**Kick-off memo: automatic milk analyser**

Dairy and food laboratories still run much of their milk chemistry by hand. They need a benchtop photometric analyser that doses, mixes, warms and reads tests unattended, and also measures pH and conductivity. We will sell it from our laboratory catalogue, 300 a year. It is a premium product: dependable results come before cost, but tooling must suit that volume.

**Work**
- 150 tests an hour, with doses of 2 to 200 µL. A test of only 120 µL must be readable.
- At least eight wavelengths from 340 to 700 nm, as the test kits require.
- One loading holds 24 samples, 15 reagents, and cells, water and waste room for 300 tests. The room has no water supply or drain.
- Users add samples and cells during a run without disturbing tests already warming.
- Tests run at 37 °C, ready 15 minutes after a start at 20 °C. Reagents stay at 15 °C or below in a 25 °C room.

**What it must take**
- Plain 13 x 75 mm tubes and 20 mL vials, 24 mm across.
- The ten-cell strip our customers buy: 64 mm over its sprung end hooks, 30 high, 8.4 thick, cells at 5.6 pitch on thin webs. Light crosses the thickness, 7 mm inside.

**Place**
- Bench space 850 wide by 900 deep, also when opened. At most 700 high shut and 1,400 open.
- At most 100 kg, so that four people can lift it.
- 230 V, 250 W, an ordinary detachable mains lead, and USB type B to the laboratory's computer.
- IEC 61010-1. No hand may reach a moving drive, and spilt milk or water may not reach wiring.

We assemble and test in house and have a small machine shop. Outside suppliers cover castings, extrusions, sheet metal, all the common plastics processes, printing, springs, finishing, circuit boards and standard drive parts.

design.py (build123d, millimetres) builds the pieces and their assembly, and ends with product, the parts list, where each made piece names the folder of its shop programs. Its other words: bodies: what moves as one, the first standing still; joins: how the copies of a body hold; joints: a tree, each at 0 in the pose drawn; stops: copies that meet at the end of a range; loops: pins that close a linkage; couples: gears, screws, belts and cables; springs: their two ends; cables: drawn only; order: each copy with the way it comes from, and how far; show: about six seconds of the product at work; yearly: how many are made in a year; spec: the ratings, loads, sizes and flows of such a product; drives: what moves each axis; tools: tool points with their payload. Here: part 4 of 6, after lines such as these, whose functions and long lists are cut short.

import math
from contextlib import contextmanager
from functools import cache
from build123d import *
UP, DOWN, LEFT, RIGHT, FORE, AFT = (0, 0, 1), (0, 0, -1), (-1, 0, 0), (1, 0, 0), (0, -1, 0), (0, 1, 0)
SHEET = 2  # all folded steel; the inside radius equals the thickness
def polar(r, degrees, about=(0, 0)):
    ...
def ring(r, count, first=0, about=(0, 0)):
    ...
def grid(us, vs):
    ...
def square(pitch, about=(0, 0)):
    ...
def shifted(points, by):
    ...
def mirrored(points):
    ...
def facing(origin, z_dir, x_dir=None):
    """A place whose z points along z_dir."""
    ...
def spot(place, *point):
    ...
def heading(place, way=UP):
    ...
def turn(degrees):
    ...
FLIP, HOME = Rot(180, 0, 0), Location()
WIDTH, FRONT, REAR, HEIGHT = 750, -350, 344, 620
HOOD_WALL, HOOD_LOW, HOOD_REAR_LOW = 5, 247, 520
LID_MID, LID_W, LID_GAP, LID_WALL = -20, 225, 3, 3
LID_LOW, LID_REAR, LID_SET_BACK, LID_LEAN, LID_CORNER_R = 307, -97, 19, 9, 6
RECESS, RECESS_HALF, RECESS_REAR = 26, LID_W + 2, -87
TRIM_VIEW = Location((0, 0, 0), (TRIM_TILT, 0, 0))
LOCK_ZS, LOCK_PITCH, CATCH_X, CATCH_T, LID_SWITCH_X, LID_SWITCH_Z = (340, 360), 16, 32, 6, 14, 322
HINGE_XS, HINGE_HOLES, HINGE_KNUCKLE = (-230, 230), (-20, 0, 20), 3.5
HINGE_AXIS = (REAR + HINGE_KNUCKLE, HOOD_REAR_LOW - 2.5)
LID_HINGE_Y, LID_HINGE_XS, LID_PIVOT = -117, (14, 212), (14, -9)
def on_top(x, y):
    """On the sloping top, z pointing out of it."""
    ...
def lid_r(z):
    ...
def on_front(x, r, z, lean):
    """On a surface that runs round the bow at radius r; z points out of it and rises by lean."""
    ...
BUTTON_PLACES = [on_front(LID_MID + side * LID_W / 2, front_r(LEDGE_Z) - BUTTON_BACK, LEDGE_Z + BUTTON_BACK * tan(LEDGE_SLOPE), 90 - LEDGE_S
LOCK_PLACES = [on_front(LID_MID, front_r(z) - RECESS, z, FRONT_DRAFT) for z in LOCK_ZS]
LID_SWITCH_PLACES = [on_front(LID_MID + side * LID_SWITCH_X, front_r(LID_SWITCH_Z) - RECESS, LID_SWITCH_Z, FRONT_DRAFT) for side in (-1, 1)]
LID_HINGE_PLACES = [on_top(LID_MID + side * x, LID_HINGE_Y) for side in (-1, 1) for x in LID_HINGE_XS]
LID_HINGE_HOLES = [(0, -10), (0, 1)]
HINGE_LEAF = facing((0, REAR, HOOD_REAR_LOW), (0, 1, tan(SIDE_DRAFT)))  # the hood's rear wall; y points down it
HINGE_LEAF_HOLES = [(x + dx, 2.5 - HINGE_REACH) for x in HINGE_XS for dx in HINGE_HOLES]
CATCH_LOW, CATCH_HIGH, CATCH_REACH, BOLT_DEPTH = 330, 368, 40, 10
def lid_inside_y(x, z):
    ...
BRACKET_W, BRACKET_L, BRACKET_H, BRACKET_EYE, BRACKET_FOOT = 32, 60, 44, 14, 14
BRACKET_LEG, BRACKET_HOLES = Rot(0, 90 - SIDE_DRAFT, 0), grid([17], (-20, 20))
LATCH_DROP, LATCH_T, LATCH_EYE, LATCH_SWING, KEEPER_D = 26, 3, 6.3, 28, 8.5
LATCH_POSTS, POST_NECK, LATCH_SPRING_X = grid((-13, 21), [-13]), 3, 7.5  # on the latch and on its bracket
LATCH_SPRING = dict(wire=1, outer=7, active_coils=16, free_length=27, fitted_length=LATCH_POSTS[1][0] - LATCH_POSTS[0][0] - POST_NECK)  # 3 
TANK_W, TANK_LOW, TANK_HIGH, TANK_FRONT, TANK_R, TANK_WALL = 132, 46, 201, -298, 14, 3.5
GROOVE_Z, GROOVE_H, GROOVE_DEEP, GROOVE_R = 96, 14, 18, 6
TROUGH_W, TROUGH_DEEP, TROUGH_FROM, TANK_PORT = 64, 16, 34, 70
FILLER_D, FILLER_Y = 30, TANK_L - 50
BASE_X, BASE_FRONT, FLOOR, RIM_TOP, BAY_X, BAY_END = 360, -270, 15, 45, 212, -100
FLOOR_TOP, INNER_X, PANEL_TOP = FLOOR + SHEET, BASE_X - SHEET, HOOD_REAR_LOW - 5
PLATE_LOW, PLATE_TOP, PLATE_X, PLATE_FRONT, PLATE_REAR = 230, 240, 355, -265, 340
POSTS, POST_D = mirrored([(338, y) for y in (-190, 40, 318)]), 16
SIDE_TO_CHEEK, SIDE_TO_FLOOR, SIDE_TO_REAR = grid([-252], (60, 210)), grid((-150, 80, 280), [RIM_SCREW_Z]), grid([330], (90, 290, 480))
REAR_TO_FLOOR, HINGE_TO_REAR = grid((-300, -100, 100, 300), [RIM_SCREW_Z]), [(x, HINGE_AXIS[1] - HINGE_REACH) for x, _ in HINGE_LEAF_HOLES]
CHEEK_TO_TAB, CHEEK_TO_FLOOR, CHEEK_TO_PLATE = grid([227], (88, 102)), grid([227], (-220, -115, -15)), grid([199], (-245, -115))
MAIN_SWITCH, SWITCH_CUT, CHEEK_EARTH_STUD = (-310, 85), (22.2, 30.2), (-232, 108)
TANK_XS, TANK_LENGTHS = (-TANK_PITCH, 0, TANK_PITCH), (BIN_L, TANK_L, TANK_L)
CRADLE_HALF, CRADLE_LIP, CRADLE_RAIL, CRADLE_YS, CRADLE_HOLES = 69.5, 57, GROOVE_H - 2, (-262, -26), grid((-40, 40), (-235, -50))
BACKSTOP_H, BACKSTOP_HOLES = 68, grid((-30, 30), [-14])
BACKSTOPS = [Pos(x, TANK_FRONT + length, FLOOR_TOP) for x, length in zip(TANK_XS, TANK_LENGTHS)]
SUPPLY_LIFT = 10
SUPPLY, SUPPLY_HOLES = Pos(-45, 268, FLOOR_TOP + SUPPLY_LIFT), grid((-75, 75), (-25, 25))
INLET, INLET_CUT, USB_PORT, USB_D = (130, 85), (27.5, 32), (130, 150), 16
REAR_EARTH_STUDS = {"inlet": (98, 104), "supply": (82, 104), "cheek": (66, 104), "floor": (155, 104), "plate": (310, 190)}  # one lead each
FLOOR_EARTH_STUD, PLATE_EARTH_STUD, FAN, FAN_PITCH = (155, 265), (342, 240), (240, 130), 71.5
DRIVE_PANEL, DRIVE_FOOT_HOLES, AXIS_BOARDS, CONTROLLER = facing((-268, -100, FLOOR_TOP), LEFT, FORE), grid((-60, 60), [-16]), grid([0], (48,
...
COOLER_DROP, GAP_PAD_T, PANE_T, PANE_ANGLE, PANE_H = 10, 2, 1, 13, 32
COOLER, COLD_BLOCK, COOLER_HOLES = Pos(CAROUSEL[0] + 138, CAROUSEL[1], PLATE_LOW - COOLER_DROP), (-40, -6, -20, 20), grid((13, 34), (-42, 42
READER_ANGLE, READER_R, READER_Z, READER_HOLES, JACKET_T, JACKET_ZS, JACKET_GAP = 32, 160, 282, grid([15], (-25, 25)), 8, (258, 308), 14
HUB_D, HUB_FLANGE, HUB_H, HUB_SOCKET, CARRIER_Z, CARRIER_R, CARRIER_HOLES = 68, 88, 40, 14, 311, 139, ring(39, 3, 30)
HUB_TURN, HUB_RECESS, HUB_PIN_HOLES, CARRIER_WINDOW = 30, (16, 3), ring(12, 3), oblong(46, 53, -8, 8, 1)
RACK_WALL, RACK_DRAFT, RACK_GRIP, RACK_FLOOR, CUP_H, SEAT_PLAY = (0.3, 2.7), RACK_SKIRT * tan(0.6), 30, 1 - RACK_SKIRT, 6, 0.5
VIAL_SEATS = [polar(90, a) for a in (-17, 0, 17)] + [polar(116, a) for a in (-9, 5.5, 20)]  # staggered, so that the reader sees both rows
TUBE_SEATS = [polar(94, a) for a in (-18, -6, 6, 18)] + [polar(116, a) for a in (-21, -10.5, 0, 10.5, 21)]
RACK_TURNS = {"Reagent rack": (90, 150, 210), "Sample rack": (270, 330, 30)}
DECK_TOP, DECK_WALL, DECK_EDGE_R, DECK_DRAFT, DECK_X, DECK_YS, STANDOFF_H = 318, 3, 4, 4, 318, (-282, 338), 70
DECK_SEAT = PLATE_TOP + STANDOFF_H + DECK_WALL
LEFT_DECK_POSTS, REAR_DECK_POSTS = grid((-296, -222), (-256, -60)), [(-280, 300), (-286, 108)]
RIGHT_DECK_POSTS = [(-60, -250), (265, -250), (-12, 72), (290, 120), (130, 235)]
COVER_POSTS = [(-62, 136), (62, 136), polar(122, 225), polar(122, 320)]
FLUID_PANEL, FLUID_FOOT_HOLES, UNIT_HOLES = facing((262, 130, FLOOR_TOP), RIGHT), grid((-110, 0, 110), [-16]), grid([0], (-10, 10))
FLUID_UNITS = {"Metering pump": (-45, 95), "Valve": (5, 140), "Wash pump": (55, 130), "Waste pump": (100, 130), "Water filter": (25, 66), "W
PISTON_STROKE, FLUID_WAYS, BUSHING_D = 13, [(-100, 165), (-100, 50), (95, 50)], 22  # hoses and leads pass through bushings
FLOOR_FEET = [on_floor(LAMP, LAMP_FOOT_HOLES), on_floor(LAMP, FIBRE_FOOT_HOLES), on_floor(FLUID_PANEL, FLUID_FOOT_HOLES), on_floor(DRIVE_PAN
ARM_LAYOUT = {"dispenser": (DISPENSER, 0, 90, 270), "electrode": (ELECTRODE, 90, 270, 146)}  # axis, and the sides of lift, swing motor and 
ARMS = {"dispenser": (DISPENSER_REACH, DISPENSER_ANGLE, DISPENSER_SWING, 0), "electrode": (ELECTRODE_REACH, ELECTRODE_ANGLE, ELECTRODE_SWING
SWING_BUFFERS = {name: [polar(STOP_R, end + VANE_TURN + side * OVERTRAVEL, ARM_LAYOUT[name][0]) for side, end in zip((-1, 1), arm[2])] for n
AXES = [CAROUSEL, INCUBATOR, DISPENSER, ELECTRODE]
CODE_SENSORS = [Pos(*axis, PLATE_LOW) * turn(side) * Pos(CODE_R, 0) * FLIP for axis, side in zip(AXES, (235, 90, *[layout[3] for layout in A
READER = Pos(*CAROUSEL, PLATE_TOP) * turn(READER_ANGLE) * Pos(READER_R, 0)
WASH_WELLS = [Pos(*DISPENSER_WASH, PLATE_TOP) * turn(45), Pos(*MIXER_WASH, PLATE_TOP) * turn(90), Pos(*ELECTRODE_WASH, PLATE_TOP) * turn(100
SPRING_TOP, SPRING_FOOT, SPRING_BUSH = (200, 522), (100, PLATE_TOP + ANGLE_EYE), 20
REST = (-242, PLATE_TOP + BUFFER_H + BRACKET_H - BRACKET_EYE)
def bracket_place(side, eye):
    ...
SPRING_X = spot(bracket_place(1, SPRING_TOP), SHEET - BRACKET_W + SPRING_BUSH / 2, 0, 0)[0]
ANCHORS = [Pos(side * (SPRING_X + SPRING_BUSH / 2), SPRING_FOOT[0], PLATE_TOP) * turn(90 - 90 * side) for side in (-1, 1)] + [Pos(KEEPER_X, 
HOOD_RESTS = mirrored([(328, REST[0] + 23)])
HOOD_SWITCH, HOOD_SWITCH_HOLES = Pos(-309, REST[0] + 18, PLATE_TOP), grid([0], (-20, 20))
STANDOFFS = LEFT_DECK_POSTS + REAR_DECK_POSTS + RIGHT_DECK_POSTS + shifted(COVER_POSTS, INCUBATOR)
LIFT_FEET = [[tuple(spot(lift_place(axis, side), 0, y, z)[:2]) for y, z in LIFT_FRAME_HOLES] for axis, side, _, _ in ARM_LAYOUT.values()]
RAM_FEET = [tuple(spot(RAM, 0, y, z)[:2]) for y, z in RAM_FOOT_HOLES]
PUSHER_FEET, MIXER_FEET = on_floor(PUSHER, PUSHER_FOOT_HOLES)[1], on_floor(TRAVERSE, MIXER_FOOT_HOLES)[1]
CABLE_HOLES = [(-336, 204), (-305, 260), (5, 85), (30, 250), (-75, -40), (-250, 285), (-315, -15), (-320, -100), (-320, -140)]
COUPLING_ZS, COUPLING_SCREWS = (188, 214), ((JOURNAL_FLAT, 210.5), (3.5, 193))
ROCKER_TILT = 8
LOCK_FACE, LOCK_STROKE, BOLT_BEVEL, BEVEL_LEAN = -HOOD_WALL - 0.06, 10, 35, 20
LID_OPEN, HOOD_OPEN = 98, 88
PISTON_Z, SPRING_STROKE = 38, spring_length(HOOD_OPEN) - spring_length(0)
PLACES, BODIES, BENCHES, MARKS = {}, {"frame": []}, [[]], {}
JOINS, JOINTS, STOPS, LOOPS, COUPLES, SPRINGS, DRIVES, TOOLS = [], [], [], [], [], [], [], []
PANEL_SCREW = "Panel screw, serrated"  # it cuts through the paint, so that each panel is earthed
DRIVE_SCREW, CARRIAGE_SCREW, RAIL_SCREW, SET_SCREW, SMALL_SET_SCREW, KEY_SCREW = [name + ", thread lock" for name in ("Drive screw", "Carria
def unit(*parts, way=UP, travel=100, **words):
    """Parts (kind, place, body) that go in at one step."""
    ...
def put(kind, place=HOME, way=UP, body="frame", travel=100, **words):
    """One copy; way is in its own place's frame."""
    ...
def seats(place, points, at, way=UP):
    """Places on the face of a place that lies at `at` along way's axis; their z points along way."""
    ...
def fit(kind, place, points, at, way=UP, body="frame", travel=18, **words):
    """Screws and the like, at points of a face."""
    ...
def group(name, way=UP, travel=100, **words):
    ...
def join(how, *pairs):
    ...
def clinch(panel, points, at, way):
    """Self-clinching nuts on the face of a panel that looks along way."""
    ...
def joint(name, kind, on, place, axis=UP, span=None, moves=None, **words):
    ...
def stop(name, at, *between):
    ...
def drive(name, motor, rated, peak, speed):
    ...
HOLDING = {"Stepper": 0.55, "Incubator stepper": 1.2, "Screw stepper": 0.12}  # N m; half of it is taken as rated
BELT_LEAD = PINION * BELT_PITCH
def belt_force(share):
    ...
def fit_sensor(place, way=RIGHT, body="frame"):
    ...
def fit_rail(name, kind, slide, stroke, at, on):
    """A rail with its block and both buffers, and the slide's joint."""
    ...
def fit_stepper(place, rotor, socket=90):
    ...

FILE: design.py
@contextmanager
def belt_slide(name, kind, slide, stroke, motor_x, at, speed, carriage):
    """Rail, motor, belt and carriage on a bracket; what the body of the `with` adds goes on the carriage first."""
    rotor, idler, moved, axle = name + " rotor", name + " idler", slide * Pos(at, 0), slide * Pos(motor_x, BELT_Y)
    fit_rail(name, kind, slide, stroke, at, "frame")
    motor = fit_stepper(axle * Pos(0, 0, -SHEET), rotor, 180 if name == "ram" else 90)
    fit(DRIVE_SCREW, axle, square(MOTOR_PITCH), 0)
    pinion = put("Pinion", axle * Pos(0, 0, BELT_Z - 2), UP, rotor, 30)
    fit(SMALL_SET_SCREW, axle, [(0, BELT_Z + 14.5)], 6, RIGHT, rotor, 6)
    _, wheel = unit(("Idler stud", slide * Pos(IDLER_X, BELT_Y), "frame"), ("Idler", slide * Pos(IDLER_X, BELT_Y), idler), way=heading(slide), travel=20)
    belt = put(kind + " belt", axle * Pos(0, 0, BELT_Z), in_place="wound")
    with group(name + " carriage", heading(slide)):
        put(carriage, moved, body=name)
        clamp = put("Belt clamp", moved, DOWN, name, 20)
        fit("Tapping screw 2.9x9.5", moved, CLAMP_HOLES, CARRIAGE_TOP, body=name)
        yield moved
    fit(CARRIAGE_SCREW, moved, BLOCK_HOLES, CARRIAGE_TOP, body=name)
    fit_sensor(slide * BELT_SENSOR)
    joint(rotor, "hinge", "frame", axle)
    joint(idler, "hinge", "frame", slide * Pos(IDLER_X, BELT_Y))
    COUPLES.append({"follows": rotor, "drive": name, "ratio": 360 / BELT_LEAD, "between": [pinion, clamp], "belt": belt})
    COUPLES.append({"follows": idler, "drive": rotor, "between": [wheel, pinion], "belt": belt})
    drive(name, motor, belt_force(0.5), belt_force(0.9), speed)

def screw_slide(name, kind, slide, stroke, on, speed, carriage):
    rotor, axle, nut_place = name + " screw", slide * facing((SCREW_TAB + SHEET, 0, SCREW_Z), LEFT, UP), slide * facing((NUT_TAB + SHEET, 0, SCREW_Z), RIGHT)
    fit_rail(name, kind, slide, stroke, 0, on)
    put(carriage, slide, body=name)
    fit(CARRIAGE_SCREW, slide, BLOCK_HOLES, CARRIAGE_TOP, body=name)
    fit_sensor(slide * SCREW_SENSOR, FORE, on)
    nut = put("Lead nut", nut_place, body=name, path=[heading(slide, (4, 0, 0)), heading(slide, (0, 0, 40))])
    fit(DRIVE_SCREW, slide, mirrored([(NUT_PITCH / 2, SCREW_Z)]), NUT_TAB, LEFT, name)
    motor = unit(("Screw stepper", axle * turn(90), on), ("Lead screw", axle, rotor), way=heading(slide, RIGHT), travel=135)
    fit(DRIVE_SCREW, slide, square(SCREW_MOTOR_PITCH, (0, SCREW_Z)), SCREW_TAB, LEFT, on, 8)
    joint(rotor, "hinge", on, axle)
    COUPLES.append({"follows": rotor, "drive": name, "ratio": 360 / SCREW_LEAD, "between": [motor[1], nut], "unit": True})
    force = HOLDING["Screw stepper"] * 2000 * math.pi / SCREW_LEAD * 0.6
    drive(name, motor, force / 2, force * 0.9, speed)


def fit_bearing_unit(name, centre, angle, journal_kind, wheel_kind):
    """Each bearing is pressed on by its inner ring alone. The upper outer ring is set in retaining compound; the lower one floats under a wave washer."""
    fixed, turning = Pos(*centre), Pos(*centre) * turn(angle)

    def bearing(z):
        return unit(("Bearing outer ring", fixed * Pos(0, 0, z), "frame"), ("Bearing inner ring", fixed * Pos(0, 0, z), name), way=DOWN, travel=z - JOURNAL_LOW + 10)

    housing = put("Bearing housing", fixed)
    fit("Screw M4x12", fixed, HOUSING_HOLES, PLATE_TOP + HOUSING_FLANGE[1])
    with group(name + " spindle"):
        spindle = put(journal_kind, turning, body=name)
        located, upper = bearing(HOUSING_TOP - BEARING_W)
    put("Bearing spacer", fixed * Pos(0, 0, HOUSING_LOW + BEARING_W), DOWN, name, 70)
    put("Wave washer", fixed * Pos(0, 0, HOUSING_LOW + BEARING_W), DOWN, travel=40)
    _, lower = bearing(HOUSING_LOW)
    join("press", (upper, spindle), (lower, spindle))
    join("glue", (located, housing))
    wheel = put(wheel_kind, turning, DOWN, name, 30)
    fit(SET_SCREW, turning, [(0, WHEEL_SCREW_Z)], JOURNAL_FLAT + 10, RIGHT, name, 32)
    return spindle, wheel


def fit_dowel(piece, seat, body):
    join("press", (put("Dowel", seat * Pos(*DOWEL, -DOWEL_OUT), DOWN, body, 12), piece))


def fit_home_mark(name, centre, angle, kind, thick=1):
    turning = Pos(*centre, WHEEL_LOW) * turn(angle)
    put(kind, turning, DOWN, name, 25)
    fit(DRIVE_SCREW, turning, CODE_HOLES, -thick, DOWN, name)
    fit_sensor(CODE_SENSORS[AXES.index(centre)])


def fit_belt_drive(name, driven, centre, angle, centres, teeth, wheel, belt_kind, speed):
    rotor, axle = name + " rotor", Pos(*polar(centres, angle, centre), PLATE_TOP)
    with group(name + " motor", travel=30):
        motor = unit(("Stepper", axle * FLIP, "frame"), ("Stepper shaft", axle * FLIP, rotor))
        pinion = put("Pinion", axle * Pos(0, 0, WHEEL_LOW - PLATE_TOP), DOWN, rotor, 30)
        fit(SMALL_SET_SCREW, axle, [(0, WHEEL_LOW + 16.5 - PLATE_TOP)], 6, RIGHT, rotor, 6)
    fit("Screw M3x14", axle, square(MOTOR_PITCH), PLATE_LOW - PLATE_TOP, DOWN)
    belt = put(belt_kind, axle * Pos(0, 0, WHEEL_LOW + 1.5 - PLATE_TOP) * turn(angle + 180), in_place="wound")
    joint(rotor, "hinge", "frame", axle)
    COUPLES.append({"follows": rotor, "drive": driven, "between": [pinion, wheel], "belt": belt})
    torque = HOLDING["Stepper"] * teeth / PINION
    drive(name, motor, torque / 2, torque * 0.9, speed)


def fit_arm_drive(name):
    (centre, lift_side, motor_side, _), (_, angle, swing, drop) = ARM_LAYOUT[name], ARMS[name]
    lift, sleeve, arm, slide = name + " lift", name + " sleeve", name + " arm", lift_place(centre, lift_side)
    thrust, turning = Pos(*centre, THRUST_Z - drop), Pos(*centre) * turn(angle + VANE_TURN)
    _, pulley = fit_bearing_unit(sleeve, centre, angle + VANE_TURN, "Swing sleeve", "Swing pulley")
    fit_belt_drive(name + " swing", sleeve, centre, motor_side, SWING_CENTRES, SWING_TEETH, pulley, "Swing belt", 180)
    fit("Buffer", HOME, SWING_BUFFERS[name], PLATE_LOW, DOWN)
    fit_home_mark(sleeve, centre, angle + VANE_TURN, "Home vane", SHEET)
    nut, shaft = unit(("Spline nut", turning, sleeve), ("Spline shaft", turning * Pos(0, 0, -drop), arm), travel=200)
    fit(KEY_SCREW, turning, grid([0], KEY_ZS), -KEY_FLOOR - 6, LEFT, sleeve, 12)
    _, inner = unit(("Thrust outer ring", thrust, lift), ("Thrust inner ring", thrust, arm), way=DOWN, travel=15)
    put("Shaft clip", thrust * Pos(0, 0, -1) * turn(lift_side), LEFT, arm, 15)
    with group(lift, path=[heading(slide, (0, 0, -24)), [0, 0, -120]]):
        put("Lift frame", slide)
        put(name.capitalize() + " reel", slide * Pos(*REEL_AT), travel=20)
        fit(DRIVE_SCREW, slide, shifted(REEL_HOLES, REEL_AT), -SHEET, DOWN)
        with belt_slide(lift, "Lift", slide, LIFT_STROKE, LIFT_MOTOR_X, -drop, 250, "Lift carriage") as moved:
            put("Lift block", thrust * turn(lift_side + 180), RIGHT, lift, 20)
            fit("Screw M4x8", moved, LIFT_BLOCK_HOLES, BLOCK_TOP, DOWN, lift)
    fit("Screw M4x10", HOME, LIFT_FEET[list(ARMS).index(name)], PLATE_LOW - SHEET, DOWN)
    join("press", (inner, shaft))
    joint(name + " swing", "hinge", lift, thrust, span=[v - angle for v in swing], moves=arm)
    joint(sleeve, "hinge", "frame", Pos(*centre, HOUSING_TOP))
    COUPLES.insert(0, {"follows": sleeve, "drive": name + " swing", "ratio": 1, "between": [nut, shaft]})


def fit_arm(name):
    (centre, *_), (reach, angle, _, drop) = ARM_LAYOUT[name], ARMS[name]
    arm, probe, place, title = name + " arm", name + " probe", Pos(*centre, BEAM_Z - drop) * turn(angle), name.capitalize()
    nose, seat = place * Pos(reach, 0), -CRASH_SPRING["fitted_length"]
    with group(arm, travel=120):
        beam_copy = put(title + " beam", place, body=arm)
        with group(probe, DOWN, 30):
            needle = put("Needle", nose * Pos(0, 0, -NEEDLE_DROP), body=probe)
            tip = put("Needle tip", nose * Pos(0, 0, -NEEDLE_DROP), DOWN, probe, 8)
            holder = put("Needle holder", nose, UP, probe, 40)
            fit("Needle screw", nose, [(0, seat - HOLDER_HEAD[1] / 2)], NEEDLE_D / 2 + 6, RIGHT, probe, 8)
            spring = put("Crash spring", nose * Pos(0, 0, seat), UP, arm, 32)
        clip = put("Shaft clip", nose * Pos(0, 0, BEAM_T) * turn(180), LEFT, probe, 12)
        put("Crash sensor", nose * Pos(-CRASH_SENSOR_BACK, 0, BEAM_T), body=arm, travel=20)
        fit("Screw M3x14", nose, [(-CRASH_SENSOR_BACK, 0)], 0, DOWN, arm)
        if name == "electrode":
            put("Electrode cell", place * Pos(0, 0, BEAM_T), body=arm)
            fit("Screw M3x14", place, ELECTRODE_CELL_HOLES, 0, DOWN, arm)
        else:
            level = place * Pos(*LEVEL_BOARD, BEAM_T + LEVEL_BOARD_LIFT)
            fit("Board spacer", level, LEVEL_BOARD_HOLES, -LEVEL_BOARD_LIFT, body=arm)
            put("Level board", level, body=arm, travel=20)
            fit("Screw M3x10", level, LEVEL_BOARD_HOLES, BOARD_T, body=arm)
        union = put("Elbow union", nose * Pos(0, 0, NEEDLE_TOP) * turn(UNION_TURN), body=probe, travel=15)
    fit(SET_SCREW, place, [(0, BEAM_T / 2)], -SHAFT_FLAT - 10, LEFT, arm, 12)
    put(title + " cover", place, body=arm)
    fit("Tapping screw 2.2x16", place, cover_screws(reach), 0, DOWN, arm)
    join("weld", (tip, needle))
    join("crimp", (union, needle))  # its nut swages a ferrule on to the needle
    joint(probe, "slide", arm, nose * Pos(0, 0, BEAM_T / 2), UP, (0, CRASH_TRAVEL))
    stop(probe, 0, clip, beam_copy), stop(probe, CRASH_TRAVEL, holder, beam_copy)
    SPRINGS.append({"copy": spring, "from": [arm, spot(nose, 0, 0, 0)], "to": [probe, spot(nose, 0, 0, seat)]})
    TOOLS.append({"on": tip, "at": spot(nose, 0, 0, -NEEDLE_DROP), "payload_kg": 0.00024})


def fit_boards(kind, panel, face, middles, posts):
    standoffs = unit(*[("Board standoff", seat, "frame") for seat in seats(face, posts, -SHEET)], way=heading(face, DOWN), travel=10)
    join("press", *[(standoff, panel) for standoff in standoffs])
    fit(kind, face, middles, BOARD_LIFT)
    fit("Screw M3x6", face, posts, BOARD_LIFT + BOARD_T)


SIDE_FLANGES = [(SHEET - INNER_X, RIGHT), (INNER_X - SHEET, LEFT)]  # their inner faces


def fit_earth_stud(name, place):
    MARKS[name + " earth"] = put("Earth stud", place, travel=18)


def fit_box(kind, points, seal, ways, path):
    """A box round mains parts, with its sponge strip and bushings."""
    with group(kind.lower(), path=path):
        box = put(kind)
        join("glue", (put("Box seal", seal, travel=10), box))
        join("snap", *[(put("Panel bushing", place, travel=18), box) for place in ways])
    fit(PANEL_SCREW, HOME, points, FLOOR_TOP + SHEET)


def fit_mains_way():
    """The mains wires lie in two earthed boxes and in the conduit between them, and nowhere else."""
    (left, right), seal_z = CONDUIT_XS, BOX_TOP + BOX_LIP - SEAL_W / 2
    fit_box("Switch box", SWITCH_BOX_HOLES, facing((sum(SWITCH_BOX_XS) / 2, BASE_FRONT + SHEET + SEAL_GAP, seal_z), FORE), [facing((left, SWITCH_BOX_REAR, CONDUIT_Z), AFT)], [[-8, 2, 0], [0, 0, 240]])
    fit_box("Mains box", MAINS_BOX_HOLES, facing((sum(MAINS_BOX_XS) / 2, REAR - SHEET - SEAL_GAP, seal_z), AFT), [facing((right, MAINS_BOX_FRONT, CONDUIT_Z), FORE), facing((MAINS_BOX_XS[1], *FEED_WAY), RIGHT)], [[0, 0, 240]])
    clips = []
    for angle, points in CONDUIT_CLIPS.items():
        clips += unit(*[("Conduit clip", Pos(*at, FLOOR_TOP) * turn(angle), "frame") for at in points])
        fit("Screw M4x8", HOME, points, FLOOR_TOP + CLIP_FLOOR, travel=30)
    conduit = put("Conduit", in_place="threaded")
    join("clamp", *[(clip, conduit) for clip in clips])


def build_base():
    pan = put("Floor pan")
    clinch(pan, floor_nuts(), FLOOR, DOWN)
    clinch(pan, mirrored(CHEEK_TO_TAB), BASE_FRONT + 2 * SHEET, AFT)
    clinch(pan, REAR_TO_FLOOR, REAR - 2 * SHEET, FORE)
    for x, way in SIDE_FLANGES:
        clinch(pan, SIDE_TO_FLOOR, x, way)
    for x, y in POSTS:
        put("Frame post", Pos(x, y, FLOOR_TOP))
    unit(*[("Foot", Pos(x, y, FLOOR), "frame") for x, y in POSTS], way=DOWN, travel=20)
    fit("Cap screw M5x20", HOME, POSTS, FLOOR - 4.2, DOWN, travel=32)
    for kind, (x, way) in zip(("Left cheek", "Right cheek"), SIDE_FLANGES):
        with group(kind.lower(), travel=240):
            panel = put(kind)
            clinch(panel, SIDE_TO_CHEEK, x, way)
            if kind == "Left cheek":
                clinch(panel, [CHEEK_EARTH_STUD], -BAY_X, RIGHT)
    fit(PANEL_SCREW, HOME, mirrored(CHEEK_TO_FLOOR), FLOOR_TOP + SHEET)
    fit(PANEL_SCREW, HOME, mirrored(CHEEK_TO_TAB), BASE_FRONT, FORE)
    switch = facing((MAIN_SWITCH[0], BASE_FRONT, MAIN_SWITCH[1]), FORE)
    housing, _ = unit(("Main switch", switch, "frame"), ("Rocker", switch, "rocker"), way=FORE, travel=30)
    join("snap", (housing, "Left cheek-1"))
    joint("rocker", "hinge", "frame", switch * Pos(0, 0, 1), RIGHT, (0, 2 * ROCKER_TILT), holds_by=[housing, "Rocker-1"])
    for x, backstop in zip(TANK_XS, BACKSTOPS):
        put("Container cradle", Pos(x, 0), path=[[0, 0, 32], [0, -260, 0]])
        fit(PANEL_SCREW, Pos(x, 0), CRADLE_HOLES, FLOOR_TOP + SHEET)
        put("Container stop", backstop)
        fit(PANEL_SCREW, backstop, BACKSTOP_HOLES, SHEET)
    fit_earth_stud("cheek", facing((-BAY_X - SHEET, *CHEEK_EARTH_STUD), LEFT))
    fit_earth_stud("floor", Pos(*FLOOR_EARTH_STUD, FLOOR_TOP))
    fit("Supply spacer", SUPPLY, SUPPLY_HOLES, -SUPPLY_LIFT)
    put("Power supply", SUPPLY)
    fit("Screw M4x16", SUPPLY, SUPPLY_HOLES, -SUPPLY_LIFT - SHEET, DOWN, travel=22)
    with group("bay wall", path=[[0, 6, 0], [0, 0, 220]]):
        wall = put("Bay wall")
        join("snap", *[(bushing, wall) for bushing in fit("Panel bushing", HOME, BAY_WAYS, BAY_WALL_YS[1], FORE)])
        for place in seats(HOME, LEVEL_SWITCHES, BAY_WALL_YS[1] + SHEET, AFT):
            put("Level switch", place, travel=30)
            fit("Screw M4x8", place, LEVEL_HOLES, -SHEET, DOWN)
    fit(PANEL_SCREW, HOME, BAY_WALL_HOLES, FLOOR_TOP + SHEET)
    with group("drive panel", travel=220):
        fit_boards("Axis board", put("Drive panel", DRIVE_PANEL), DRIVE_PANEL, AXIS_BOARDS, AXIS_POSTS)
    for kind, points in (("Supply cover", SUPPLY_COVER_HOLES), ("Cooler duct", DUCT_HOLES)):
        put(kind, travel=200)
        fit(PANEL_SCREW, HOME, points, FLOOR_TOP + SHEET)
    fit_mains_way()
    with group("lamp module"):
        put("Lamp bracket", LAMP)
        motor = fit_stepper(LAMP * Pos(0, 0, -SHEET), "filter wheel", -90)
        put("Flash lamp", LAMP * Pos(0, FILTER_R, -SHEET), DOWN, travel=20)
        fit(DRIVE_SCREW, LAMP, square(MOTOR_PITCH) + LAMP_HOLES, 0)
        with group("filter wheel", heading(LAMP), 30):
            wheel = put("Filter wheel", LAMP, body="filter wheel")
            join("glue", *[(glass, wheel) for glass in fit("Filter", LAMP, ring(FILTER_R, FILTER_SEATS, 90)[:FILTERS], FILTER_WHEEL_ZS[1] - FILTER_T, body="filter wheel")])
        fit(SMALL_SET_SCREW, LAMP, [(0, FILTER_WHEEL_ZS[1] + 3.5)], 6, RIGHT, "filter wheel", 6)
        fit_sensor(LAMP * LAMP_SENSOR)
        with group("lamp house", heading(LAMP), 35):
            house = put("Lamp house", LAMP)
            join("snap", (put("Grommet", LAMP * GROMMET, travel=8), house))
        fit("Tapping screw 2.9x9.5", LAMP, HOUSE_HOLES, -SHEET, DOWN)
    joint("filter wheel", "hinge", "frame", LAMP)
    drive("filter wheel", motor, 0.18, 0.4, 3600)
    put("Fibre bracket", LAMP, AFT)
    fit("Fibre ferrule", LAMP, [(0, FILTER_R)], FIBRE_Z + SHEET)
    with group("fluid panel"):
        panel = put("Fluid panel", FLUID_PANEL)
        join("snap", *[(bushing, panel) for bushing in fit("Panel bushing", FLUID_PANEL, FLUID_WAYS, 0)])
        for kind, at in FLUID_UNITS.items():
            place = FLUID_PANEL * Pos(*at)
            if kind == "Metering pump":
                pump = unit((kind, place, "frame"), ("Metering piston", place, "metering piston"), way=RIGHT)
                joint("metering piston", "slide", "frame", place * Pos(0, 0, 21), AFT, (0, PISTON_STROKE))
                stop("metering piston", 0, *pump), stop("metering piston", PISTON_STROKE, *pump)
                drive("metering piston", pump, 50, 120, 15)
            else:
                put(kind, place)
            fit("Screw M4x8", place, UNIT_HOLES, -SHEET, DOWN)
    fit(PANEL_SCREW, HOME, [p for _, points in FLOOR_FEET for p in points], FLOOR_TOP + SHEET)


def build_drive_plate():
    """All that is fitted to the base plate, on the bench."""
    plate = put("Base plate")
    join("snap", *[(bushing, plate) for bushing in fit("Plate bushing", HOME, CABLE_HOLES, PLATE_TOP, travel=22)])
    _, pulley = fit_bearing_unit("carousel", CAROUSEL, HUB_TURN, "Spindle", "Carousel pulley")
    joint("carousel", "hinge", "frame", Pos(*CAROUSEL, HOUSING_TOP))
    fit_belt_drive("carousel", "carousel", CAROUSEL, CAROUSEL_MOTOR_ANGLE, CAROUSEL_CENTRES, CAROUSEL_TEETH, pulley, "Carousel belt", 120)
    fit_home_mark("carousel", CAROUSEL, HUB_TURN, "Code disc")
    axis, flange = Pos(*INCUBATOR), Pos(*INCUBATOR, BRIDGE_Z)
    fit_bearing_unit("incubator", INCUBATOR, 0, "Spindle", "Code hub")
    fit_home_mark("incubator", INCUBATOR, 0, "Code disc")
    # The disc is driven direct, in microsteps and at 0.15 N m. Each change of torque is spread over one period of its ringing, 0.09 s, which leaves a cell swinging by 0.12.
    # The code disc only finds home. The motor's encoder counts 0.04 at the cells, from the middles of the disc's own windows.
    # Lamp, needles, paddle and ram each have their own count, and work only while the disc stands within 0.2 of it.
    with group("incubator drive", DOWN, 30):
        put("Motor bridge", flange)
        motor = unit(("Incubator stepper", flange, "frame"), ("Incubator stepper shaft", flange, "incubator"), way=DOWN, travel=30)
        fit("Screw M4x8", flange, square(BIG_MOTOR_PITCH), SHEET)
        put("Coupling", axis, body="incubator", travel=20)
    fit("Screw M4x10", axis, BRIDGE_HOLES, PLATE_LOW - SHEET, DOWN)
    for r, z in COUPLING_SCREWS:
        fit(SET_SCREW, axis, [(0, z)], r + 10, RIGHT, "incubator", 12)
    joint("incubator", "hinge", "frame", Pos(*INCUBATOR, HOUSING_TOP))
    drive("incubator", motor, HOLDING["Incubator stepper"] / 2, HOLDING["Incubator stepper"] * 0.9, 180)
    for name in ARMS:
        fit_arm_drive(name)
    put("Waste chute", Pos(*DROP, PLATE_LOW), DOWN, travel=30)
    fit("Screw M4x10", Pos(*DROP), CHUTE_HOLES, PLATE_LOW - SHEET, DOWN)
    with group("cooler", DOWN, 30):
        put("Cooler", COOLER)
        fit("Well spacer", COOLER, COOLER_HOLES, 0)  # they keep the heat sink's warmth from the plate
    fit("Screw M4x25", COOLER, COOLER_HOLES, PLATE_TOP - COOLER.position.Z)
    with group("optical head"):
        head = put("Optical head", HEAD)
        join("glue", (put("Beam splitter", HEAD * SPLITTER * Pos(0, 0, SPLITTER_LOW), travel=15), head))
        join("press", (put("Hole plug", HEAD * Pos(SPLITTER_X, 0, HEAD_TOP), travel=5), head))
        fit("Fibre ferrule", HEAD, [(0, LIGHT_Z)], HEAD_XS[0], LEFT)
        for place in DETECTORS:
            put("Detector board", HEAD * place, travel=10)
            fit("Screw M3x6", HEAD * place, DETECTOR_HOLES, BOARD_T)
    fit("Screw M4x16", HEAD, HEAD_HOLES, PLATE_LOW, DOWN)
    fit("Track post", HOME, TRACK_POSTS, PLATE_TOP)
    fit("Screw M4x16", HOME, TRACK_POSTS, PLATE_LOW, DOWN)
    for place in WASH_WELLS:
        put("Wash well", place)
        fit("Drain barb", place, [(0, 0)], PLATE_LOW - PLATE_TOP, DOWN, travel=22)
        fit("Hose barb", place, [(0, WASH_INLET_Z)], WASH_FOOT[0] / 2, RIGHT, travel=12)
        fit("Hose barb", place, [(0, OVERFLOW_Z)], -WASH_FOOT[0] / 2, LEFT, travel=12)
    fit("Drain barb", HOME, OVERFLOWS, PLATE_TOP, travel=22)
    fit_earth_stud("plate", facing((*PLATE_EARTH_STUD, PLATE_LOW), DOWN) * turn(180))
    join("glue", (put("Plate seal", facing((0, PLATE_REAR, PLATE_TOP - SEAL_W / 2), AFT), travel=10), plate))
    fit("Roof standoff", HOME, ROOF_POSTS, PLATE_LOW, DOWN)


def build_incubator():
    disc = Pos(*INCUBATOR, SEAT_Z)
    join("glue", (put("Incubator bed", Pos(*INCUBATOR, PLATE_TOP)), "Base plate-1"))
    with group("incubator disc"):
        plate = put("Incubator disc", disc, body="incubator")
        fit_dowel(plate, disc, "incubator")
        heater = put("Heater", disc * Pos(0, 0, -HEATER_T), DOWN, "incubator", 10)
        foam = put("Heater insulation", disc * Pos(0, 0, -HEATER_T - HEATER_FOAM), DOWN, "incubator", 10)
    fit("Screw M4x12", disc, SEAT_HOLES, 8, body="incubator", travel=30)
    join("glue", (heater, plate), (foam, heater))
    strips = unit(*[("Strip", disc * Pos(0, 0, DISC_RIM) * turn(SLOT_TURNS[k]), "incubator") for k in (1, 2, 3, 4, 7)], travel=35)
    join("rests", *[(strip, plate) for strip in strips])  # the ram's full stroke springs the hooks in, and the strip falls
    _, core = unit(("Slip ring case", Pos(*INCUBATOR), "frame"), ("Slip ring core", disc * Pos(0, 0, SPIGOT_H - 10), "incubator"), travel=40)
    join("press", (core, "Spindle-2"))
    fit("Deck standoff", HOME, STANDOFFS, PLATE_TOP)
    join("glue", (put("Incubator cover", Pos(*INCUBATOR)), "Slip ring case-1"))  # a pad of foam tape keeps the case from turning, and peels off
    fit("Screw M4x8", Pos(*INCUBATOR), COVER_POSTS, DECK_SEAT)


def build_loader():
    with group("pusher"):
        put("Pusher bracket", PUSHER)
        with belt_slide("pusher", "Pusher", PUSHER, PUSHER_STROKE, PUSHER_MOTOR_X, PUSHER_AT, 30, "Pusher carriage"):
            pass
        fit_sensor(PUSHER * PUSHER_HOME)
    fit("Screw M4x8", HOME, PUSHER_FEET, PLATE_TOP + SHEET)
    with group("ram"):
        put("Ram bracket", RAM)
        put("Funnel", Pos(*INCUBATOR), FORE, travel=30)
        fit("Tapping screw 2.9x9.5", Pos(*INCUBATOR), FUNNEL_HOLES, FUNNEL_BACK + SHEET, AFT)
        fit("Strip sensor", Pos(*INCUBATOR), [STRIP_EYE], FUNNEL_BACK, AFT)
        fit("Tapping screw 2.9x9.5", Pos(*INCUBATOR), shifted(STRIP_SENSOR_HOLES, STRIP_EYE), FUNNEL_BACK + 3, AFT)
        with belt_slide("ram", "Ram", RAM, RAM_STROKE, RAM_MOTOR_X, 0, 60, "Ram blade"):
            pass
    fit("Screw M4x8", HOME, RAM_FEET, PLATE_TOP + SHEET)
    put("Track", Pos(DROP[0], 0), FORE, travel=360)
    fit("Screw M4x8", HOME, TRACK_POSTS, TRACK_LOW + SHEET)
    moved = PUSHER * Pos(PUSHER_AT, 0)
    put("Pusher pad", moved, RIGHT, "pusher", 45)
    fit("Tapping screw 2.9x9.5", moved, PAD_HOLES, PUSHER_BAR - SHEET, FORE, "pusher")
    pack = Pos(DROP[0], TRACK_YS[1], TRACK_TOP)
    put("Strip pack", pack, body="strip pack", travel=40)
    joint("strip pack", "slide", "frame", pack, UP, (0, 60), loose=True, after={"latch": LATCH_SWING, "hood": HOOD_OPEN})


def build_carousel():
    axis, floor = Pos(*CAROUSEL), Pos(*CAROUSEL, WELL_Z)
    pad = put("Well pad", Pos(*CAROUSEL, PLATE_TOP))
    fit("Well spacer", axis, WELL_SCREWS, PLATE_TOP)
    join("glue", (put("Gap pad", COOLER * Pos(0, 0, WELL_Z - COOLER.position.Z), travel=20), "Cooler-1"))
    with group("cooled well"):
        well = put("Cooled well", floor)
        join("glue", (put("Reader pane", Pos(*CAROUSEL, READER_Z - PANE_H / 2) * turn(READER_ANGLE - PANE_ANGLE / 2), RIGHT, travel=20), well))
        join("glue", (put("Well collar", floor, travel=30), well), (put("Well jacket", Pos(*CAROUSEL, JACKET_ZS[0]) * turn(READER_ANGLE + JACKET_GAP / 2), DOWN), well), (pad, well))
        join("glue", (fit("Drain spigot", floor, [WELL_DRAIN], 0, DOWN, travel=6)[0], well))
    fit("Screw M4x20", floor, WELL_SCREWS, SHEET, travel=22)
    put("Barcode reader", READER, RIGHT, travel=20)
    fit("Screw M4x8", READER, READER_HOLES, 3)
    hub = axis * turn(HUB_TURN)
    with group("carousel hub"):
        fit_dowel(put("Carousel hub", hub * Pos(0, 0, SEAT_Z), body="carousel"), hub * Pos(0, 0, SEAT_Z), "carousel")
    fit("Screw M4x12", hub, SEAT_HOLES, SEAT_Z + 8, body="carousel", travel=45)
    fit("Screw M4x8", hub, [(0, 0)], SEAT_Z + HUB_H - HUB_RECESS[1], body="carousel")
    carrier = put("Rack carrier", hub * Pos(0, 0, CARRIER_Z), body="carousel")
    fit("Screw M3x6", hub, CARRIER_HOLES, CARRIER_Z + SHEET, body="carousel")
    for (kind, turns), vessel, points in zip(RACK_TURNS.items(), ("Reagent vial", "Sample tube"), (VIAL_SEATS, TUBE_SEATS)):
        for angle in turns:
            place = Pos(*CAROUSEL, CARRIER_Z + SHEET) * turn(angle)
            with group(f"rack at {angle}", travel=60):
                tray, bottom = put(kind, place, body="carousel"), put(kind + " floor", place, DOWN, "carousel", 15)
            join("glue", (bottom, tray))
            join("rests", (tray, carrier), *[(held, bottom) for held in fit(vessel, place, points, RACK_FLOOR, body="carousel", travel=60)])
    for angle in (0, 180):
        join("glue", (put("Well clip", floor * turn(angle) * Pos(WELL_RIM_R, 0, WELL_H), travel=20), well))
    TOOLS.append({"on": carrier, "at": [*CAROUSEL, CARRIER_Z], "payload_kg": 1.5})

def build_deck():
    for place in ANCHORS:
        put("Anchor angle", place)
        fit("Screw M4x8", place, ANGLE_HOLES, SHEET)
    fit("Cap screw M5x10", ANCHORS[2], [(0, ANGLE_EYE)], 0, LEFT, travel=12)
    fit("Nut", ANCHORS[2], [(0, ANGLE_EYE)], SHEET, RIGHT, travel=9)
    MARKS["hood rest"] = fit("Buffer", HOME, HOOD_RESTS, PLATE_TOP)[0]
    put("Hood switch", HOOD_SWITCH)
    fit("Screw M4x8", HOOD_SWITCH, HOOD_SWITCH_HOLES, 3)
    with group("electronics cover"):
        clinch(put("Electronics cover"), DOOR_HOLES, CAGE_FRONT + SHEET, AFT)
    fit("Screw M4x8", HOME, CAGE_HOLES, PLATE_TOP + SHEET)
    put("Left deck", travel=250)
    put("Rear deck", travel=250)
    put("Right deck", travel=250)
    fit("Screw M4x8", HOME, LEFT_DECK_POSTS + REAR_DECK_POSTS + RIGHT_DECK_POSTS, DECK_SEAT)
    put("Ram cover", RAM, path=[[0, 0, 0.5], [40, 0, 0]])
    fit("Screw M3x6", RAM, RAM_COVER_HOLES, RAM_TOP + SKIN, RIGHT)


def build_mixer():
    with group("mixer", AFT, 200):
        put("Mixer bracket", TRAVERSE)
        screw_slide("mixer traverse", "Traverse", TRAVERSE, TRAVERSE_STROKE, "frame", 120, "Mixer carriage")
        screw_slide("mixer lift", "Dip", DIP, DIP_STROKE, "mixer traverse", 150, "Mixer arm")
        seat = DIP * facing((NUT_TAB + SHEET, 0, PADDLE_Z), RIGHT)
        motor = unit(("Stirrer", seat, "mixer lift"), ("Stirrer shaft", seat, "paddle"), travel=15)
        fit(DRIVE_SCREW, DIP, STIRRER_HOLES, NUT_TAB + SHEET + 1.5, RIGHT, "mixer lift")
        paddle = put("Paddle", seat * Pos(0, 0, -SHEET - PADDLE_DROP), DOWN, "paddle", 10)
        put("Mixer head", DIP, RIGHT, "mixer lift", 40)
        fit("Tapping screw 2.9x9.5", DIP, [MIXER_HEAD_HOLE], NUT_TAB, LEFT, "mixer lift")
        put("Mixer column", DIP, RIGHT, "mixer traverse", 170)
        put("Mixer screen", DIP * Pos(0, 0, -8 - SCREEN_T), DOWN, "mixer traverse", 20)
        fit("Screw M3x14", TRAVERSE, COLUMN_HOLES, CARRIAGE_TOP - 8 - SCREEN_T, DOWN, "mixer traverse")
    fit("Screw M4x8", HOME, MIXER_FEET, PLATE_TOP + SHEET)
    join("press", (paddle, motor[1]))  # the motor's wire chuck grips it, and lets it be changed
    joint("paddle", "hinge", "mixer lift", seat)
    drive("paddle", motor, 0.003, 0.008, 12000)


def build_rear_panel():
    with group("rear panel", AFT, 120):
        panel = put("Rear panel")
        clinch(panel, HINGE_TO_REAR, REAR - SHEET, FORE)
        clinch(panel, [*REAR_EARTH_STUDS.values(), *REAR_SCREWS], REAR, AFT)
        for x, way in SIDE_FLANGES:
            clinch(panel, SIDE_TO_REAR, x, way)
        fit_boards("Controller board", panel, facing((0, REAR - SHEET, 0), FORE), [CONTROLLER], CONTROLLER_POSTS)
        fit(PANEL_SCREW, HOME, REAR_SCREWS, REAR - SHEET, FORE)
        fit("Fan", HOME, [FAN], REAR - SHEET, FORE)
        fit("Screw M4x12", HOME, square(FAN_PITCH, FAN), REAR, AFT)
        for kind, at in (("Mains inlet", INLET), ("USB socket", USB_PORT)):
            join("snap", (put(kind, facing((at[0], REAR, at[1]), AFT, LEFT), travel=35), panel))
        for name, (x, z) in REAR_EARTH_STUDS.items():
            fit_earth_stud("rear " + name, facing((x, REAR - SHEET, z), FORE, LEFT))
    fit(PANEL_SCREW, HOME, REAR_TO_FLOOR, REAR, AFT)
    put("Electronics door", way=FORE, travel=30)
    fit(PANEL_SCREW, HOME, DOOR_HOLES, CAGE_FRONT - SHEET, FORE)


LIDS = {"cuvette lid": -1, "rack lid": 1}


def fit_lock(bolt, side):
    lock, switch = LOCK_PLACES[side > 0] * turn(90 - 90 * side), LID_SWITCH_PLACES[side > 0]
    bore = lock * Pos(0, 0, -HOOD_WALL - BOLT_DEPTH)
    solenoid = unit(("Lid lock", lock, "hood"), ("Lock bolt", bore * Rot(side * (BEVEL_LEAN - 90), 0, 0), bolt), way=AFT, travel=20)
    put("Lid switch", switch, DOWN, "hood", 20)
    for place in (lock, switch):
        fit("Screw M3x8", place, mirrored([(LOCK_PITCH / 2, 0)]), 0, body="hood")
    joint(bolt, "slide", "hood", bore, RIGHT, (-LOCK_STROKE, 0))
    stop(bolt, 0, *solenoid), stop(bolt, -LOCK_STROKE, *solenoid)
    drive(bolt, solenoid, 2, 5, 200)


def fit_lid(name, side, hood):
    hinges, middle = LID_HINGE_PLACES[side + 1 : side + 3], LID_MID + side * CATCH_X
    bolt, pad = name + " bolt", on_top(LID_MID + side * LID_HINGE_XS[1], -270) * Pos(0, 0, -RECESS)
    buffer = put("Lid buffer", pad, body="hood", travel=10)
    with group(name, heading(TRIM_VIEW), aside={f"Lock bolt-{1 + (side > 0)}": [-side * LOCK_STROKE, 0, 0]}):
        panel = put(name.capitalize(), body=name)
        catch = put("Lid catch", Pos(middle, lid_inside_y(middle, CATCH_LOW) + 0.1, CATCH_LOW), AFT, name, 20)
        magnet = put("Lid magnet", on_front(LID_MID + side * LID_SWITCH_X, lid_r(LID_SWITCH_Z) - LID_WALL, LID_SWITCH_Z, -LID_LEAN) * FLIP, body=name, travel=10)
        pairs = [unit(("Lid hinge base", place, "hood"), ("Lid hinge leaf", place, name), way=heading(place, DOWN), travel=20) for place in hinges]
    for place in hinges:
        fit("Screw M3x10", place, LID_HINGE_HOLES, -RECESS - HOOD_WALL, DOWN, "hood")
    join("glue", (buffer, hood), (catch, panel), (magnet, panel), *[(leaf, panel) for _, leaf in pairs])
    joint(name, "hinge", "hood", hinges[0] * Pos(0, *LID_PIVOT), LEFT, (0, LID_OPEN), after={bolt: -LOCK_STROKE}, holds_by=pairs[0])
    stop(name, 0, panel, buffer), stop(name, LID_OPEN, *pairs[0])


def fit_latch_spring(pivot):
    fit("Spring post", pivot, LATCH_POSTS[:1], LATCH_T + 0.2, RIGHT, "latch", 6)
    fit("Spring post", pivot, LATCH_POSTS[1:], 0, RIGHT, "hood", 6)
    place = pivot * facing((LATCH_SPRING_X, *LATCH_POSTS[0]), AFT) * Pos(0, 0, POST_NECK / 2)
    spring = put("Latch spring", place, RIGHT, "hood", path=[[0, 0, -40]])
    SPRINGS.append({"copy": spring, "from": ["hood", spot(place, 0, 0, LATCH_SPRING["fitted_length"])], "to": ["latch", spot(place, 0, 0, 0)]})


def build_hood():
    with group("hood", path=[[0, -10, 0], [0, 0, 420]]):
        hood = put("Hood", body="hood")
        join("glue", (put("Window", way=heading(TRIM_VIEW), body="hood"), hood))
        join("snap", *[(put("Lid button", place, body="hood", travel=25), hood) for place in BUTTON_PLACES])
        join("glue", *[(plate, hood) for plate in fit("Hinge plate", HINGE_LEAF, grid(HINGE_XS, [HINGE_LEAF_HOLES[0][1]]), -HOOD_WALL, DOWN, "hood")])
        for name, side in LIDS.items():
            fit_lock(name + " bolt", side)
        for name, side in LIDS.items():
            rest, eye = bracket_place(side, REST), bracket_place(side, SPRING_TOP)
            fit_lid(name, side, hood)
            with group(f"{name} side rest", heading(rest, LEFT), 40):
                bracket = put("Hood bracket", rest, body="hood")
                if side < 0:
                    join("glue", (put("Magnet", HOOD_SWITCH * Pos(-18, 0, BUFFER_H + SHEET) * turn(90), body="hood", travel=10), bracket))
                else:
                    pivot = rest * Pos(SHEET - BRACKET_W, 0, -BRACKET_EYE)
                    latch = put("Hood latch", pivot * Pos(0.2, 0), DOWN, "latch", 50)
                    put("Latch pivot", pivot * facing((0, 0, 0), RIGHT), body="hood", travel=50)
                    fit("Nut", pivot, [(0, 0)], -SHEET, LEFT, "hood", 9)
                    fit_latch_spring(pivot)
                    joint("latch", "hinge", "hood", pivot, LEFT, (0, LATCH_SWING))
                    stop("latch", 0, latch, bracket), stop("latch", LATCH_SWING, latch, bracket)
            with group(f"{name} side spring bracket", heading(eye, LEFT), 40):
                carrier = put("Hood bracket", eye, body="hood")
                join("press", *[(nut, carrier) for nut in fit("Clinch nut", eye * BRACKET_LEG, BRACKET_HOLES, -SHEET, DOWN, "hood", 6)])
            fit("Screw M4x10", eye * BRACKET_LEG, BRACKET_HOLES, HOOD_WALL, body="hood")
            join("glue", (bracket, hood), (carrier, hood))
            fit_gas_spring("left" if side < 0 else "right", side, eye)
    # A hand moves the hood; its two gas springs hold it open, and shut they give 24 N m against its weight's 20.5, so the latch keeps it shut
    joint("hood", "hinge", "frame", Pos(0, *HINGE_AXIS), LEFT, (0, HOOD_OPEN), after={"latch": LATCH_SWING}, holds_by="hand")
    stop("hood", 0, "Hood bracket-1", MARKS["hood rest"]), stop("hood", HOOD_OPEN, "Gas spring-1", "Gas spring rod-1")
    for x in HINGE_XS:
        unit(("Hood hinge", Pos(x, 0), "frame"), ("Hood hinge leaf", Pos(x, 0), "hood"), way=AFT, travel=20)
    fit("Screw M4x12", HINGE_LEAF, HINGE_LEAF_HOLES, SHEET, body="hood")
    fit(PANEL_SCREW, HOME, HINGE_TO_REAR, REAR + SHEET, AFT)
    for place in ANCHORS[:2]:
        fit("Cap screw M5x10", place, [(0, ANGLE_EYE)], SHEET, RIGHT, travel=12)


def fit_gas_spring(name, side, bracket):
    tube, piston, top, foot = name + " spring", name + " spring rod", Vector(side * SPRING_X, *SPRING_TOP), Vector(side * SPRING_X, *SPRING_FOOT)
    place = facing(top, foot - top, RIGHT)
    unit(("Gas spring", place, tube), ("Gas spring rod", place, piston), ("Spring pivot", facing(top, RIGHT), "hood"), ("Spring pivot", facing(foot, RIGHT), "frame"), way=DOWN, travel=50)
    fit("Cap screw M5x10", bracket, [(0, -BRACKET_EYE)], -BRACKET_W, LEFT, "hood", path=[[-30 * side, 0, 0], [0, 0, -200]])
    joint(tube, "hinge", "hood", Pos(top), RIGHT)
    joint(piston, "slide", tube, place * Pos(0, 0, PISTON_Z), UP, (0, SPRING_STROKE))
    LOOPS.append({"between": [piston, "frame"], "at": spot(Pos(foot), 0, 0, 0), "axis": list(RIGHT)})


def build_outside():
    for kind, way in (("Left side panel", LEFT), ("Side panel", RIGHT)):
        put(kind, Pos(INNER_X * way[0], 0), path=[[0, 0, -1], [40 * way[0], 0, 0]])
        fit(PANEL_SCREW, HOME, SIDE_TO_CHEEK + SIDE_TO_FLOOR + SIDE_TO_REAR, BASE_X * way[0], way)
    for k, (name, x) in enumerate(zip(("cuvette bin", "waste container", "water container"), TANK_XS)):
        place, out = Pos(x, TANK_FRONT), CRADLE_YS[0] - TANK_FRONT - TANK_LENGTHS[k] - 10
        if k:
            with group(name, FORE, -out):
                tank = put("Liquid container", place, body=name)
                for kind, y in (("Drain coupling" if k == 1 else "Suction coupling", TANK_PORT), ("Filler plug", FILLER_Y)):
                    join("snap", (put(kind, place * Pos(0, y, TANK_HIGH - TROUGH_DEEP), body=name, travel=150), tank))
        else:
            tank = put("Cuvette bin", place, FORE, name, -out)
        joint(name, "slide", "frame", place * Pos(0, 100, GROOVE_Z), AFT, (out, 0), comes_out=True)
        stop(name, 0, tank, f"Container stop-{k + 1}")


build_base()
with group("drive plate", travel=250):
    build_drive_plate()
fit("Cap screw M5x20", HOME, POSTS, PLATE_TOP, travel=22)
fit("Screw M4x10", HOME, mirrored(CHEEK_TO_PLATE), PLATE_LOW - SHEET, DOWN)
put("Bay roof", way=FORE, travel=400)
fit(PANEL_SCREW, HOME, ROOF_POSTS, ROOF_Z, DOWN)
build_incubator()
build_carousel()
build_loader()
build_deck()
build_mixer()
for arm_name in ARMS:
    fit_arm(arm_name)
build_rear_panel()
build_hood()
build_outside()


# ---- The product

PITCH = {3: 0.5, 4: 0.7, 5: 0.8}
STEEL, STAINLESS, ALUMINIUM = "steel DC01", "stainless steel 304", "aluminium 6061-T6"
GREY, WHITE, BLUE, BLACK = "#77787a paint", "#e6e4dc plastic", "#6a93b4 plastic", "#1c1c1e plastic"


def made(material, finish, *names):
    return {name: {"folder": name.lower().replace(" ", "_"), "material": material, "finish": finish} for name in names}


def sold(name, material, finish, grams, *threads, **words):
    return {"bought": name, "material": material, "finish": finish, "grams": grams, **({"threads": [t for some in threads for t in some]} if threads else {}), **words}


def tapped(d, points, start, end, male=False):
    return [{"male": male, "d": d, "pitch": PITCH[d], "from": [*p, start], "to": [*p, end]} for p in points]


def stud(d, length):
    return tapped(d, [(0, 0)], 0, -length, True)


def cross_tapped(d, z, inner, outer):
    return [{"male": False, "d": d, "pitch": PITCH[d], "from": [outer, 0, z], "to": [inner, 0, z]}]


def pulley_entry(teeth, grams):
    threads = cross_tapped(4, WHEEL_SCREW_Z, BEARING_BORE / 2, tooth_circle(teeth) / 2), tapped(3, CODE_HOLES, WHEEL_LOW, WHEEL_TOP)
    return sold(f"toothed pulley HTD 3M, {teeth} teeth, for 9 mm belt, bore 20", "aluminium", "aluminium", grams, *threads)


def belt_entry(length):
    return sold(f"toothed belt HTD 3M, 9 wide, {length} long, endless", "rubber CR", "black rubber", round(length * 0.02), flexible=True)


def rail_entries(kind, stroke):
    name = f"miniature profile rail size 12, {stroke + BLOCK_L - 1} long, with one carriage block"
    return {kind + " rail": sold(name, "bearing steel", "ground steel", round(0.65 * (stroke + BLOCK_L))), kind + " rail block": sold(name, "bearing steel", "ground steel", 34, tapped(3, BLOCK_HOLES, BLOCK_TOP, BLOCK_TOP - BLOCK_THREAD))}


STEPPER = "hybrid stepper motor NEMA 17, 48 long, 0.55 N m, 1.5 A, with JST socket"
BIG_STEPPER = "hybrid stepper motor NEMA 23, 56 long, 1.2 N m, 2 A, with optical encoder 5 V, 4000 lines and index, and JST sockets"
SCREW_STEPPER = "lead screw stepper motor NEMA 14, 0.12 N m, 0.8 A, Tr8 x 8, 130 long, with flanged nut"
IDLER, SLIP_RING, STIRRER = "toothed idler HTD 3M, 16 teeth, with ball bearings on an M4 stud", "capsule slip ring 22 mm, 6 ways, 4 A", "DC motor 16 mm, 24 V, 3 mN m, 2000 rpm, suppressed, with flange and wire chuck"
METERING = "metering pump 250 microlitres, with flow-through chamber, two fittings for 2 mm tube, lead screw stepper motor NEMA 17, home sensor and 5 mm ceramic piston"
SWITCH, LOCK = "two-pole rocker switch 250 V 10 A, snap-in, 32 x 25", "solenoid latch 24 V 5 W, sprung shut, stroke 10, with a bevelled bolt that is keyed against turning"
LID_HINGE, HOOD_HINGE, GAS_SPRING = "friction torque hinge 0.7 N m with stop", "stainless butt hinge 60 x 56", "gas spring 6/15, 65 N, stroke 200, damped at full length, with eyes and M5 pivot bushes"
SPLINE = "ball spline size 12, stainless, preloaded, with plain nut and hollow shaft 342 long, ends stepped to 10"

PIECES = {
    **made("ABS", WHITE, "Hood", "Left deck", "Rear deck", "Right deck", "Dispenser cover", "Electrode cover", "Ram cover"),
    **made("ABS", BLUE, "Cuvette lid", "Rack lid"),
    **made("ABS", BLACK, "Incubator cover", "Reagent rack", "Sample rack", "Reagent rack floor", "Sample rack floor"),
    **made("ABS V0", BLACK, "Lamp house"),
    **made("acrylic", "#1a1716 plastic", "Window"),
    **made("acrylic", "clear", "Reader pane"),
    **made("acrylic", WHITE, "Mixer screen"),
    **made("HDPE", "#dcdcd8 plastic", "Liquid container", "Cuvette bin"),
    **made(STEEL, GREY, "Floor pan", "Left cheek", "Right cheek", "Side panel", "Rear panel", "Container cradle", "Container stop", "Electronics cover", "Fluid panel", "Bay wall", "Supply cover", "Cooler duct", "Electronics door"),
    **made(STEEL, GREY, "Left side panel", "Bay roof", "Drive panel", "Mains box", "Switch box"),
    **made(STEEL, "zinc steel", "Hood bracket", "Hinge plate", "Anchor angle", "Lift frame", "Lift carriage", "Motor bridge", "Lamp bracket", "Fibre bracket"),
    **made(STAINLESS, "stainless steel", "Hood latch", "Code disc", "Waste chute", "Track", "Ram bracket", "Ram blade", "Pusher bracket", "Pusher carriage", "Mixer bracket", "Mixer carriage", "Mixer arm", "Rack carrier", "Home vane"),
    **made("stainless steel 316", "stainless steel", "Needle", "Needle tip", "Paddle"),
    **made(STAINLESS, "stainless steel", "Crash spring", "Latch spring"),
    **made("stainless steel 303", "stainless steel", "Spindle", "Swing sleeve", "Bearing spacer"),
    **made(ALUMINIUM, "aluminium", "Base plate", "Frame post", "Track post", "Bearing housing", "Code hub", "Lift block", "Dispenser beam", "Electrode beam", "Carousel hub"),
    **made(ALUMINIUM, "black anodised", "Incubator disc", "Optical head", "Filter wheel"),
    **made("aluminium 1050-H14", "aluminium", "Cooled well"),
    **made("acetal (POM)", BLACK, "Wash well"),
    **made("acetal (POM)", WHITE, "Needle holder"),
    **made("PA12", WHITE, "Mixer column", "Mixer head", "Funnel", "Pusher pad"),
    **made("PA12", BLACK, "Lid catch", "Belt clamp", "Well clip", "Well collar"),
    **made("foam", "#3a3a3c plastic", "Heater insulation", "Incubator bed", "Well pad", "Well jacket"),
    **made("FR4", "green plastic", "Detector board", "Level board", "Axis board", "Controller board"),
    **{f"Screw M{d}x{length}": {"bought": f"ISO7380 M{d}x{length}", "finish": "stainless steel"} for d, lengths in ((3, (6, 8, 10, 14)), (4, (8, 10, 12, 16, 20, 25))) for length in lengths},
    **{f"Cap screw {size}": {"bought": "ISO4762 " + size, "finish": "stainless steel"} for size in ("M5x10", "M5x20")},
    **{kind: {"bought": "ISO4026 " + size, "finish": "stainless steel"} for kind, size in ((SMALL_SET_SCREW, "M3x4"), (SET_SCREW, "M4x10"), ("Needle screw", "M3x6"), (KEY_SCREW, "M3x6"))},
    **{f"Tapping screw {size}": {"bought": "TAPPING " + size} for size in ("2.9x9.5", "2.2x16")},
    RAIL_SCREW: {"bought": "ISO4762 M3x6"},
    DRIVE_SCREW: {"bought": "ISO7380 M3x6", "finish": "stainless steel"},
    CARRIAGE_SCREW: {"bought": "ISO7380 M3x5", "finish": "stainless steel"},
    PANEL_SCREW: sold("button head screw M4 x 6, serrated under the head", "stainless steel 304", "stainless steel", 1.1, stud(4, 6)),
    "Clinch nut": {"bought": "CLINCH M4"},
    "Nut": {"bought": "ISO4032 M5"},
    "Shaft clip": {"bought": "DIN6799 8"},
    "Dowel": {"bought": f"ISO2338 {DOWEL_D}x{DOWEL_L}", "finish": "stainless steel"},
    "Magnet": sold("bar magnet 20 x 10 x 6, NdFeB N42, magnetised along its length", "steel", "nickel", 9),
    "Lid magnet": sold("bar magnet 10 x 4 x 3, NdFeB N42, magnetised along its length", "steel", "nickel", 0.9),
    "Board standoff": {"bought": "STANDOFF M3x8"},
    **{f"{kind} {part} ring": {"bought": "BEARING " + size} for kind, size in (("Bearing", "6804"), ("Thrust", "6900")) for part in ("inner", "outer")},
    "Deck standoff": sold("hexagon standoff M4 x 70, male and female", "stainless steel 303", "stainless steel", 23, stud(4, 8), tapped(4, [(0, 0)], STANDOFF_H, STANDOFF_H - 10)),
    "Roof standoff": sold("hexagon standoff M4 x 25, male and female", "stainless steel 303", "stainless steel", 8, stud(4, 8), tapped(4, [(0, 0)], ROOF_DROP, ROOF_DROP - 10)),
    "Supply spacer": sold("aluminium spacer 4.3 x 8 x 10", "aluminium", "aluminium", 1),
    "Level switch": sold("capacitive level switch 5 V, flanged, with 3-pin socket and brass inserts", "PBT", "black plastic", 11, tapped(4, LEVEL_HOLES, 0, 8)),
    "Earth stud": sold("earth stud: screw M4 with toothed lock washer and one ring lug", "brass", "nickel", 3, stud(4, 5)),
    "Conduit": sold("flexible corrugated conduit 16 x 13, flame-retardant, 735 long", "PA6 V0", "black plastic", 35, flexible=True),
    "Conduit clip": sold("conduit clip 16, for an M4 screw", "PA6", "black plastic", 2),
    "Box seal": sold("self-adhesive EPDM sponge strip 10 x 3, 120 long", "foam", "black rubber", 0.5),
    "Plate seal": sold("self-adhesive EPDM sponge strip 10 x 3, 700 long", "foam", "black rubber", 3),
    "Grommet": sold("rubber grommet for an 8 hole in a 2 wall, bore 3", "rubber", "black rubber", 0.3),
    "Wave washer": sold("wave spring washer 27 x 31.6 x 0.3 for a 32 bearing seat, 3.2 high when free, 30 N at 1.5", "spring steel", "blackened steel", 0.5, flexible=True),
    "Elbow union": sold("PEEK elbow union 70 bar, with nuts and ferrules for 1/16 inch and 2 mm tube", "PEEK", "black plastic", 1.6),
    "Strip sensor": sold("convergent reflective photo sensor 5 V for clear objects, switches at 3.5 mm, flanged, with 3-pin socket", "PBT", "black plastic", 2.5),
    "Board spacer": sold("nylon spacer 3.2 x 6 x 3", "PA6", "white plastic", 0.1),
    "Well spacer": sold("nylon spacer 4.3 x 10 x 10", "PA6", "white plastic", 0.7),
    "Foot": sold("instrument foot 30 x 15 with steel seat, for M5", "rubber", "black rubber", 11),
    "Buffer": sold("rubber end buffer 8 x 12 with M4 stud", "rubber", "black rubber", 1, stud(4, 4)),
    "Lid buffer": sold("self-adhesive rubber buffer 12 x 23", "rubber", "grey rubber", 3),
    "Stepper": sold(STEPPER, "laminated steel", "black paint", 365, tapped(3, square(MOTOR_PITCH), 0, -5)),
    "Stepper shaft": sold(STEPPER, "stainless steel 303", "ground steel", 5),
    "Incubator stepper": sold(BIG_STEPPER, "laminated steel", "black paint", 725, tapped(4, square(BIG_MOTOR_PITCH), 0, -7)),
    "Incubator stepper shaft": sold(BIG_STEPPER, "stainless steel 303", "ground steel", 11),
    "Screw stepper": sold(SCREW_STEPPER, "laminated steel", "black paint", 140, tapped(3, square(SCREW_MOTOR_PITCH), 0, -5)),
    "Lead screw": sold(SCREW_STEPPER, STAINLESS, "ground steel", 46),
    "Lead nut": sold(SCREW_STEPPER, "brass", "brass", 15, tapped(3, mirrored([(NUT_PITCH / 2, 0)]), 0, 3.5)),
    "Spline nut": sold(SPLINE, "stainless steel 420", "ground steel", 44),
    "Spline shaft": sold(SPLINE, "stainless steel 420", "ground steel", 212),
    "Crash sensor": sold("reflective photo sensor 5 V, with 3-pin socket and brass insert", "PBT", "black plastic", 1.5, tapped(3, [(0, 0)], 0, 6)),
    "Pinion": sold("toothed pulley HTD 3M, 16 teeth, for 9 mm belt, bore 5", "aluminium", "aluminium", 7, cross_tapped(3, 16.5, 2.5, 6.5)),
    "Swing pulley": pulley_entry(SWING_TEETH, 85),
    "Carousel pulley": pulley_entry(CAROUSEL_TEETH, 138),
    "Idler": sold(IDLER, "aluminium", "aluminium", 6),
    "Idler stud": sold(IDLER, "steel", "zinc steel", 3, stud(4, 3)),
    "Swing belt": belt_entry(267),
    "Carousel belt": belt_entry(531),
    **{kind + " belt": belt_entry(round(2 * (IDLER_X - x) + BELT_LEAD)) for kind, x in (("Lift", LIFT_MOTOR_X), ("Ram", RAM_MOTOR_X), ("Pusher", PUSHER_MOTOR_X))},
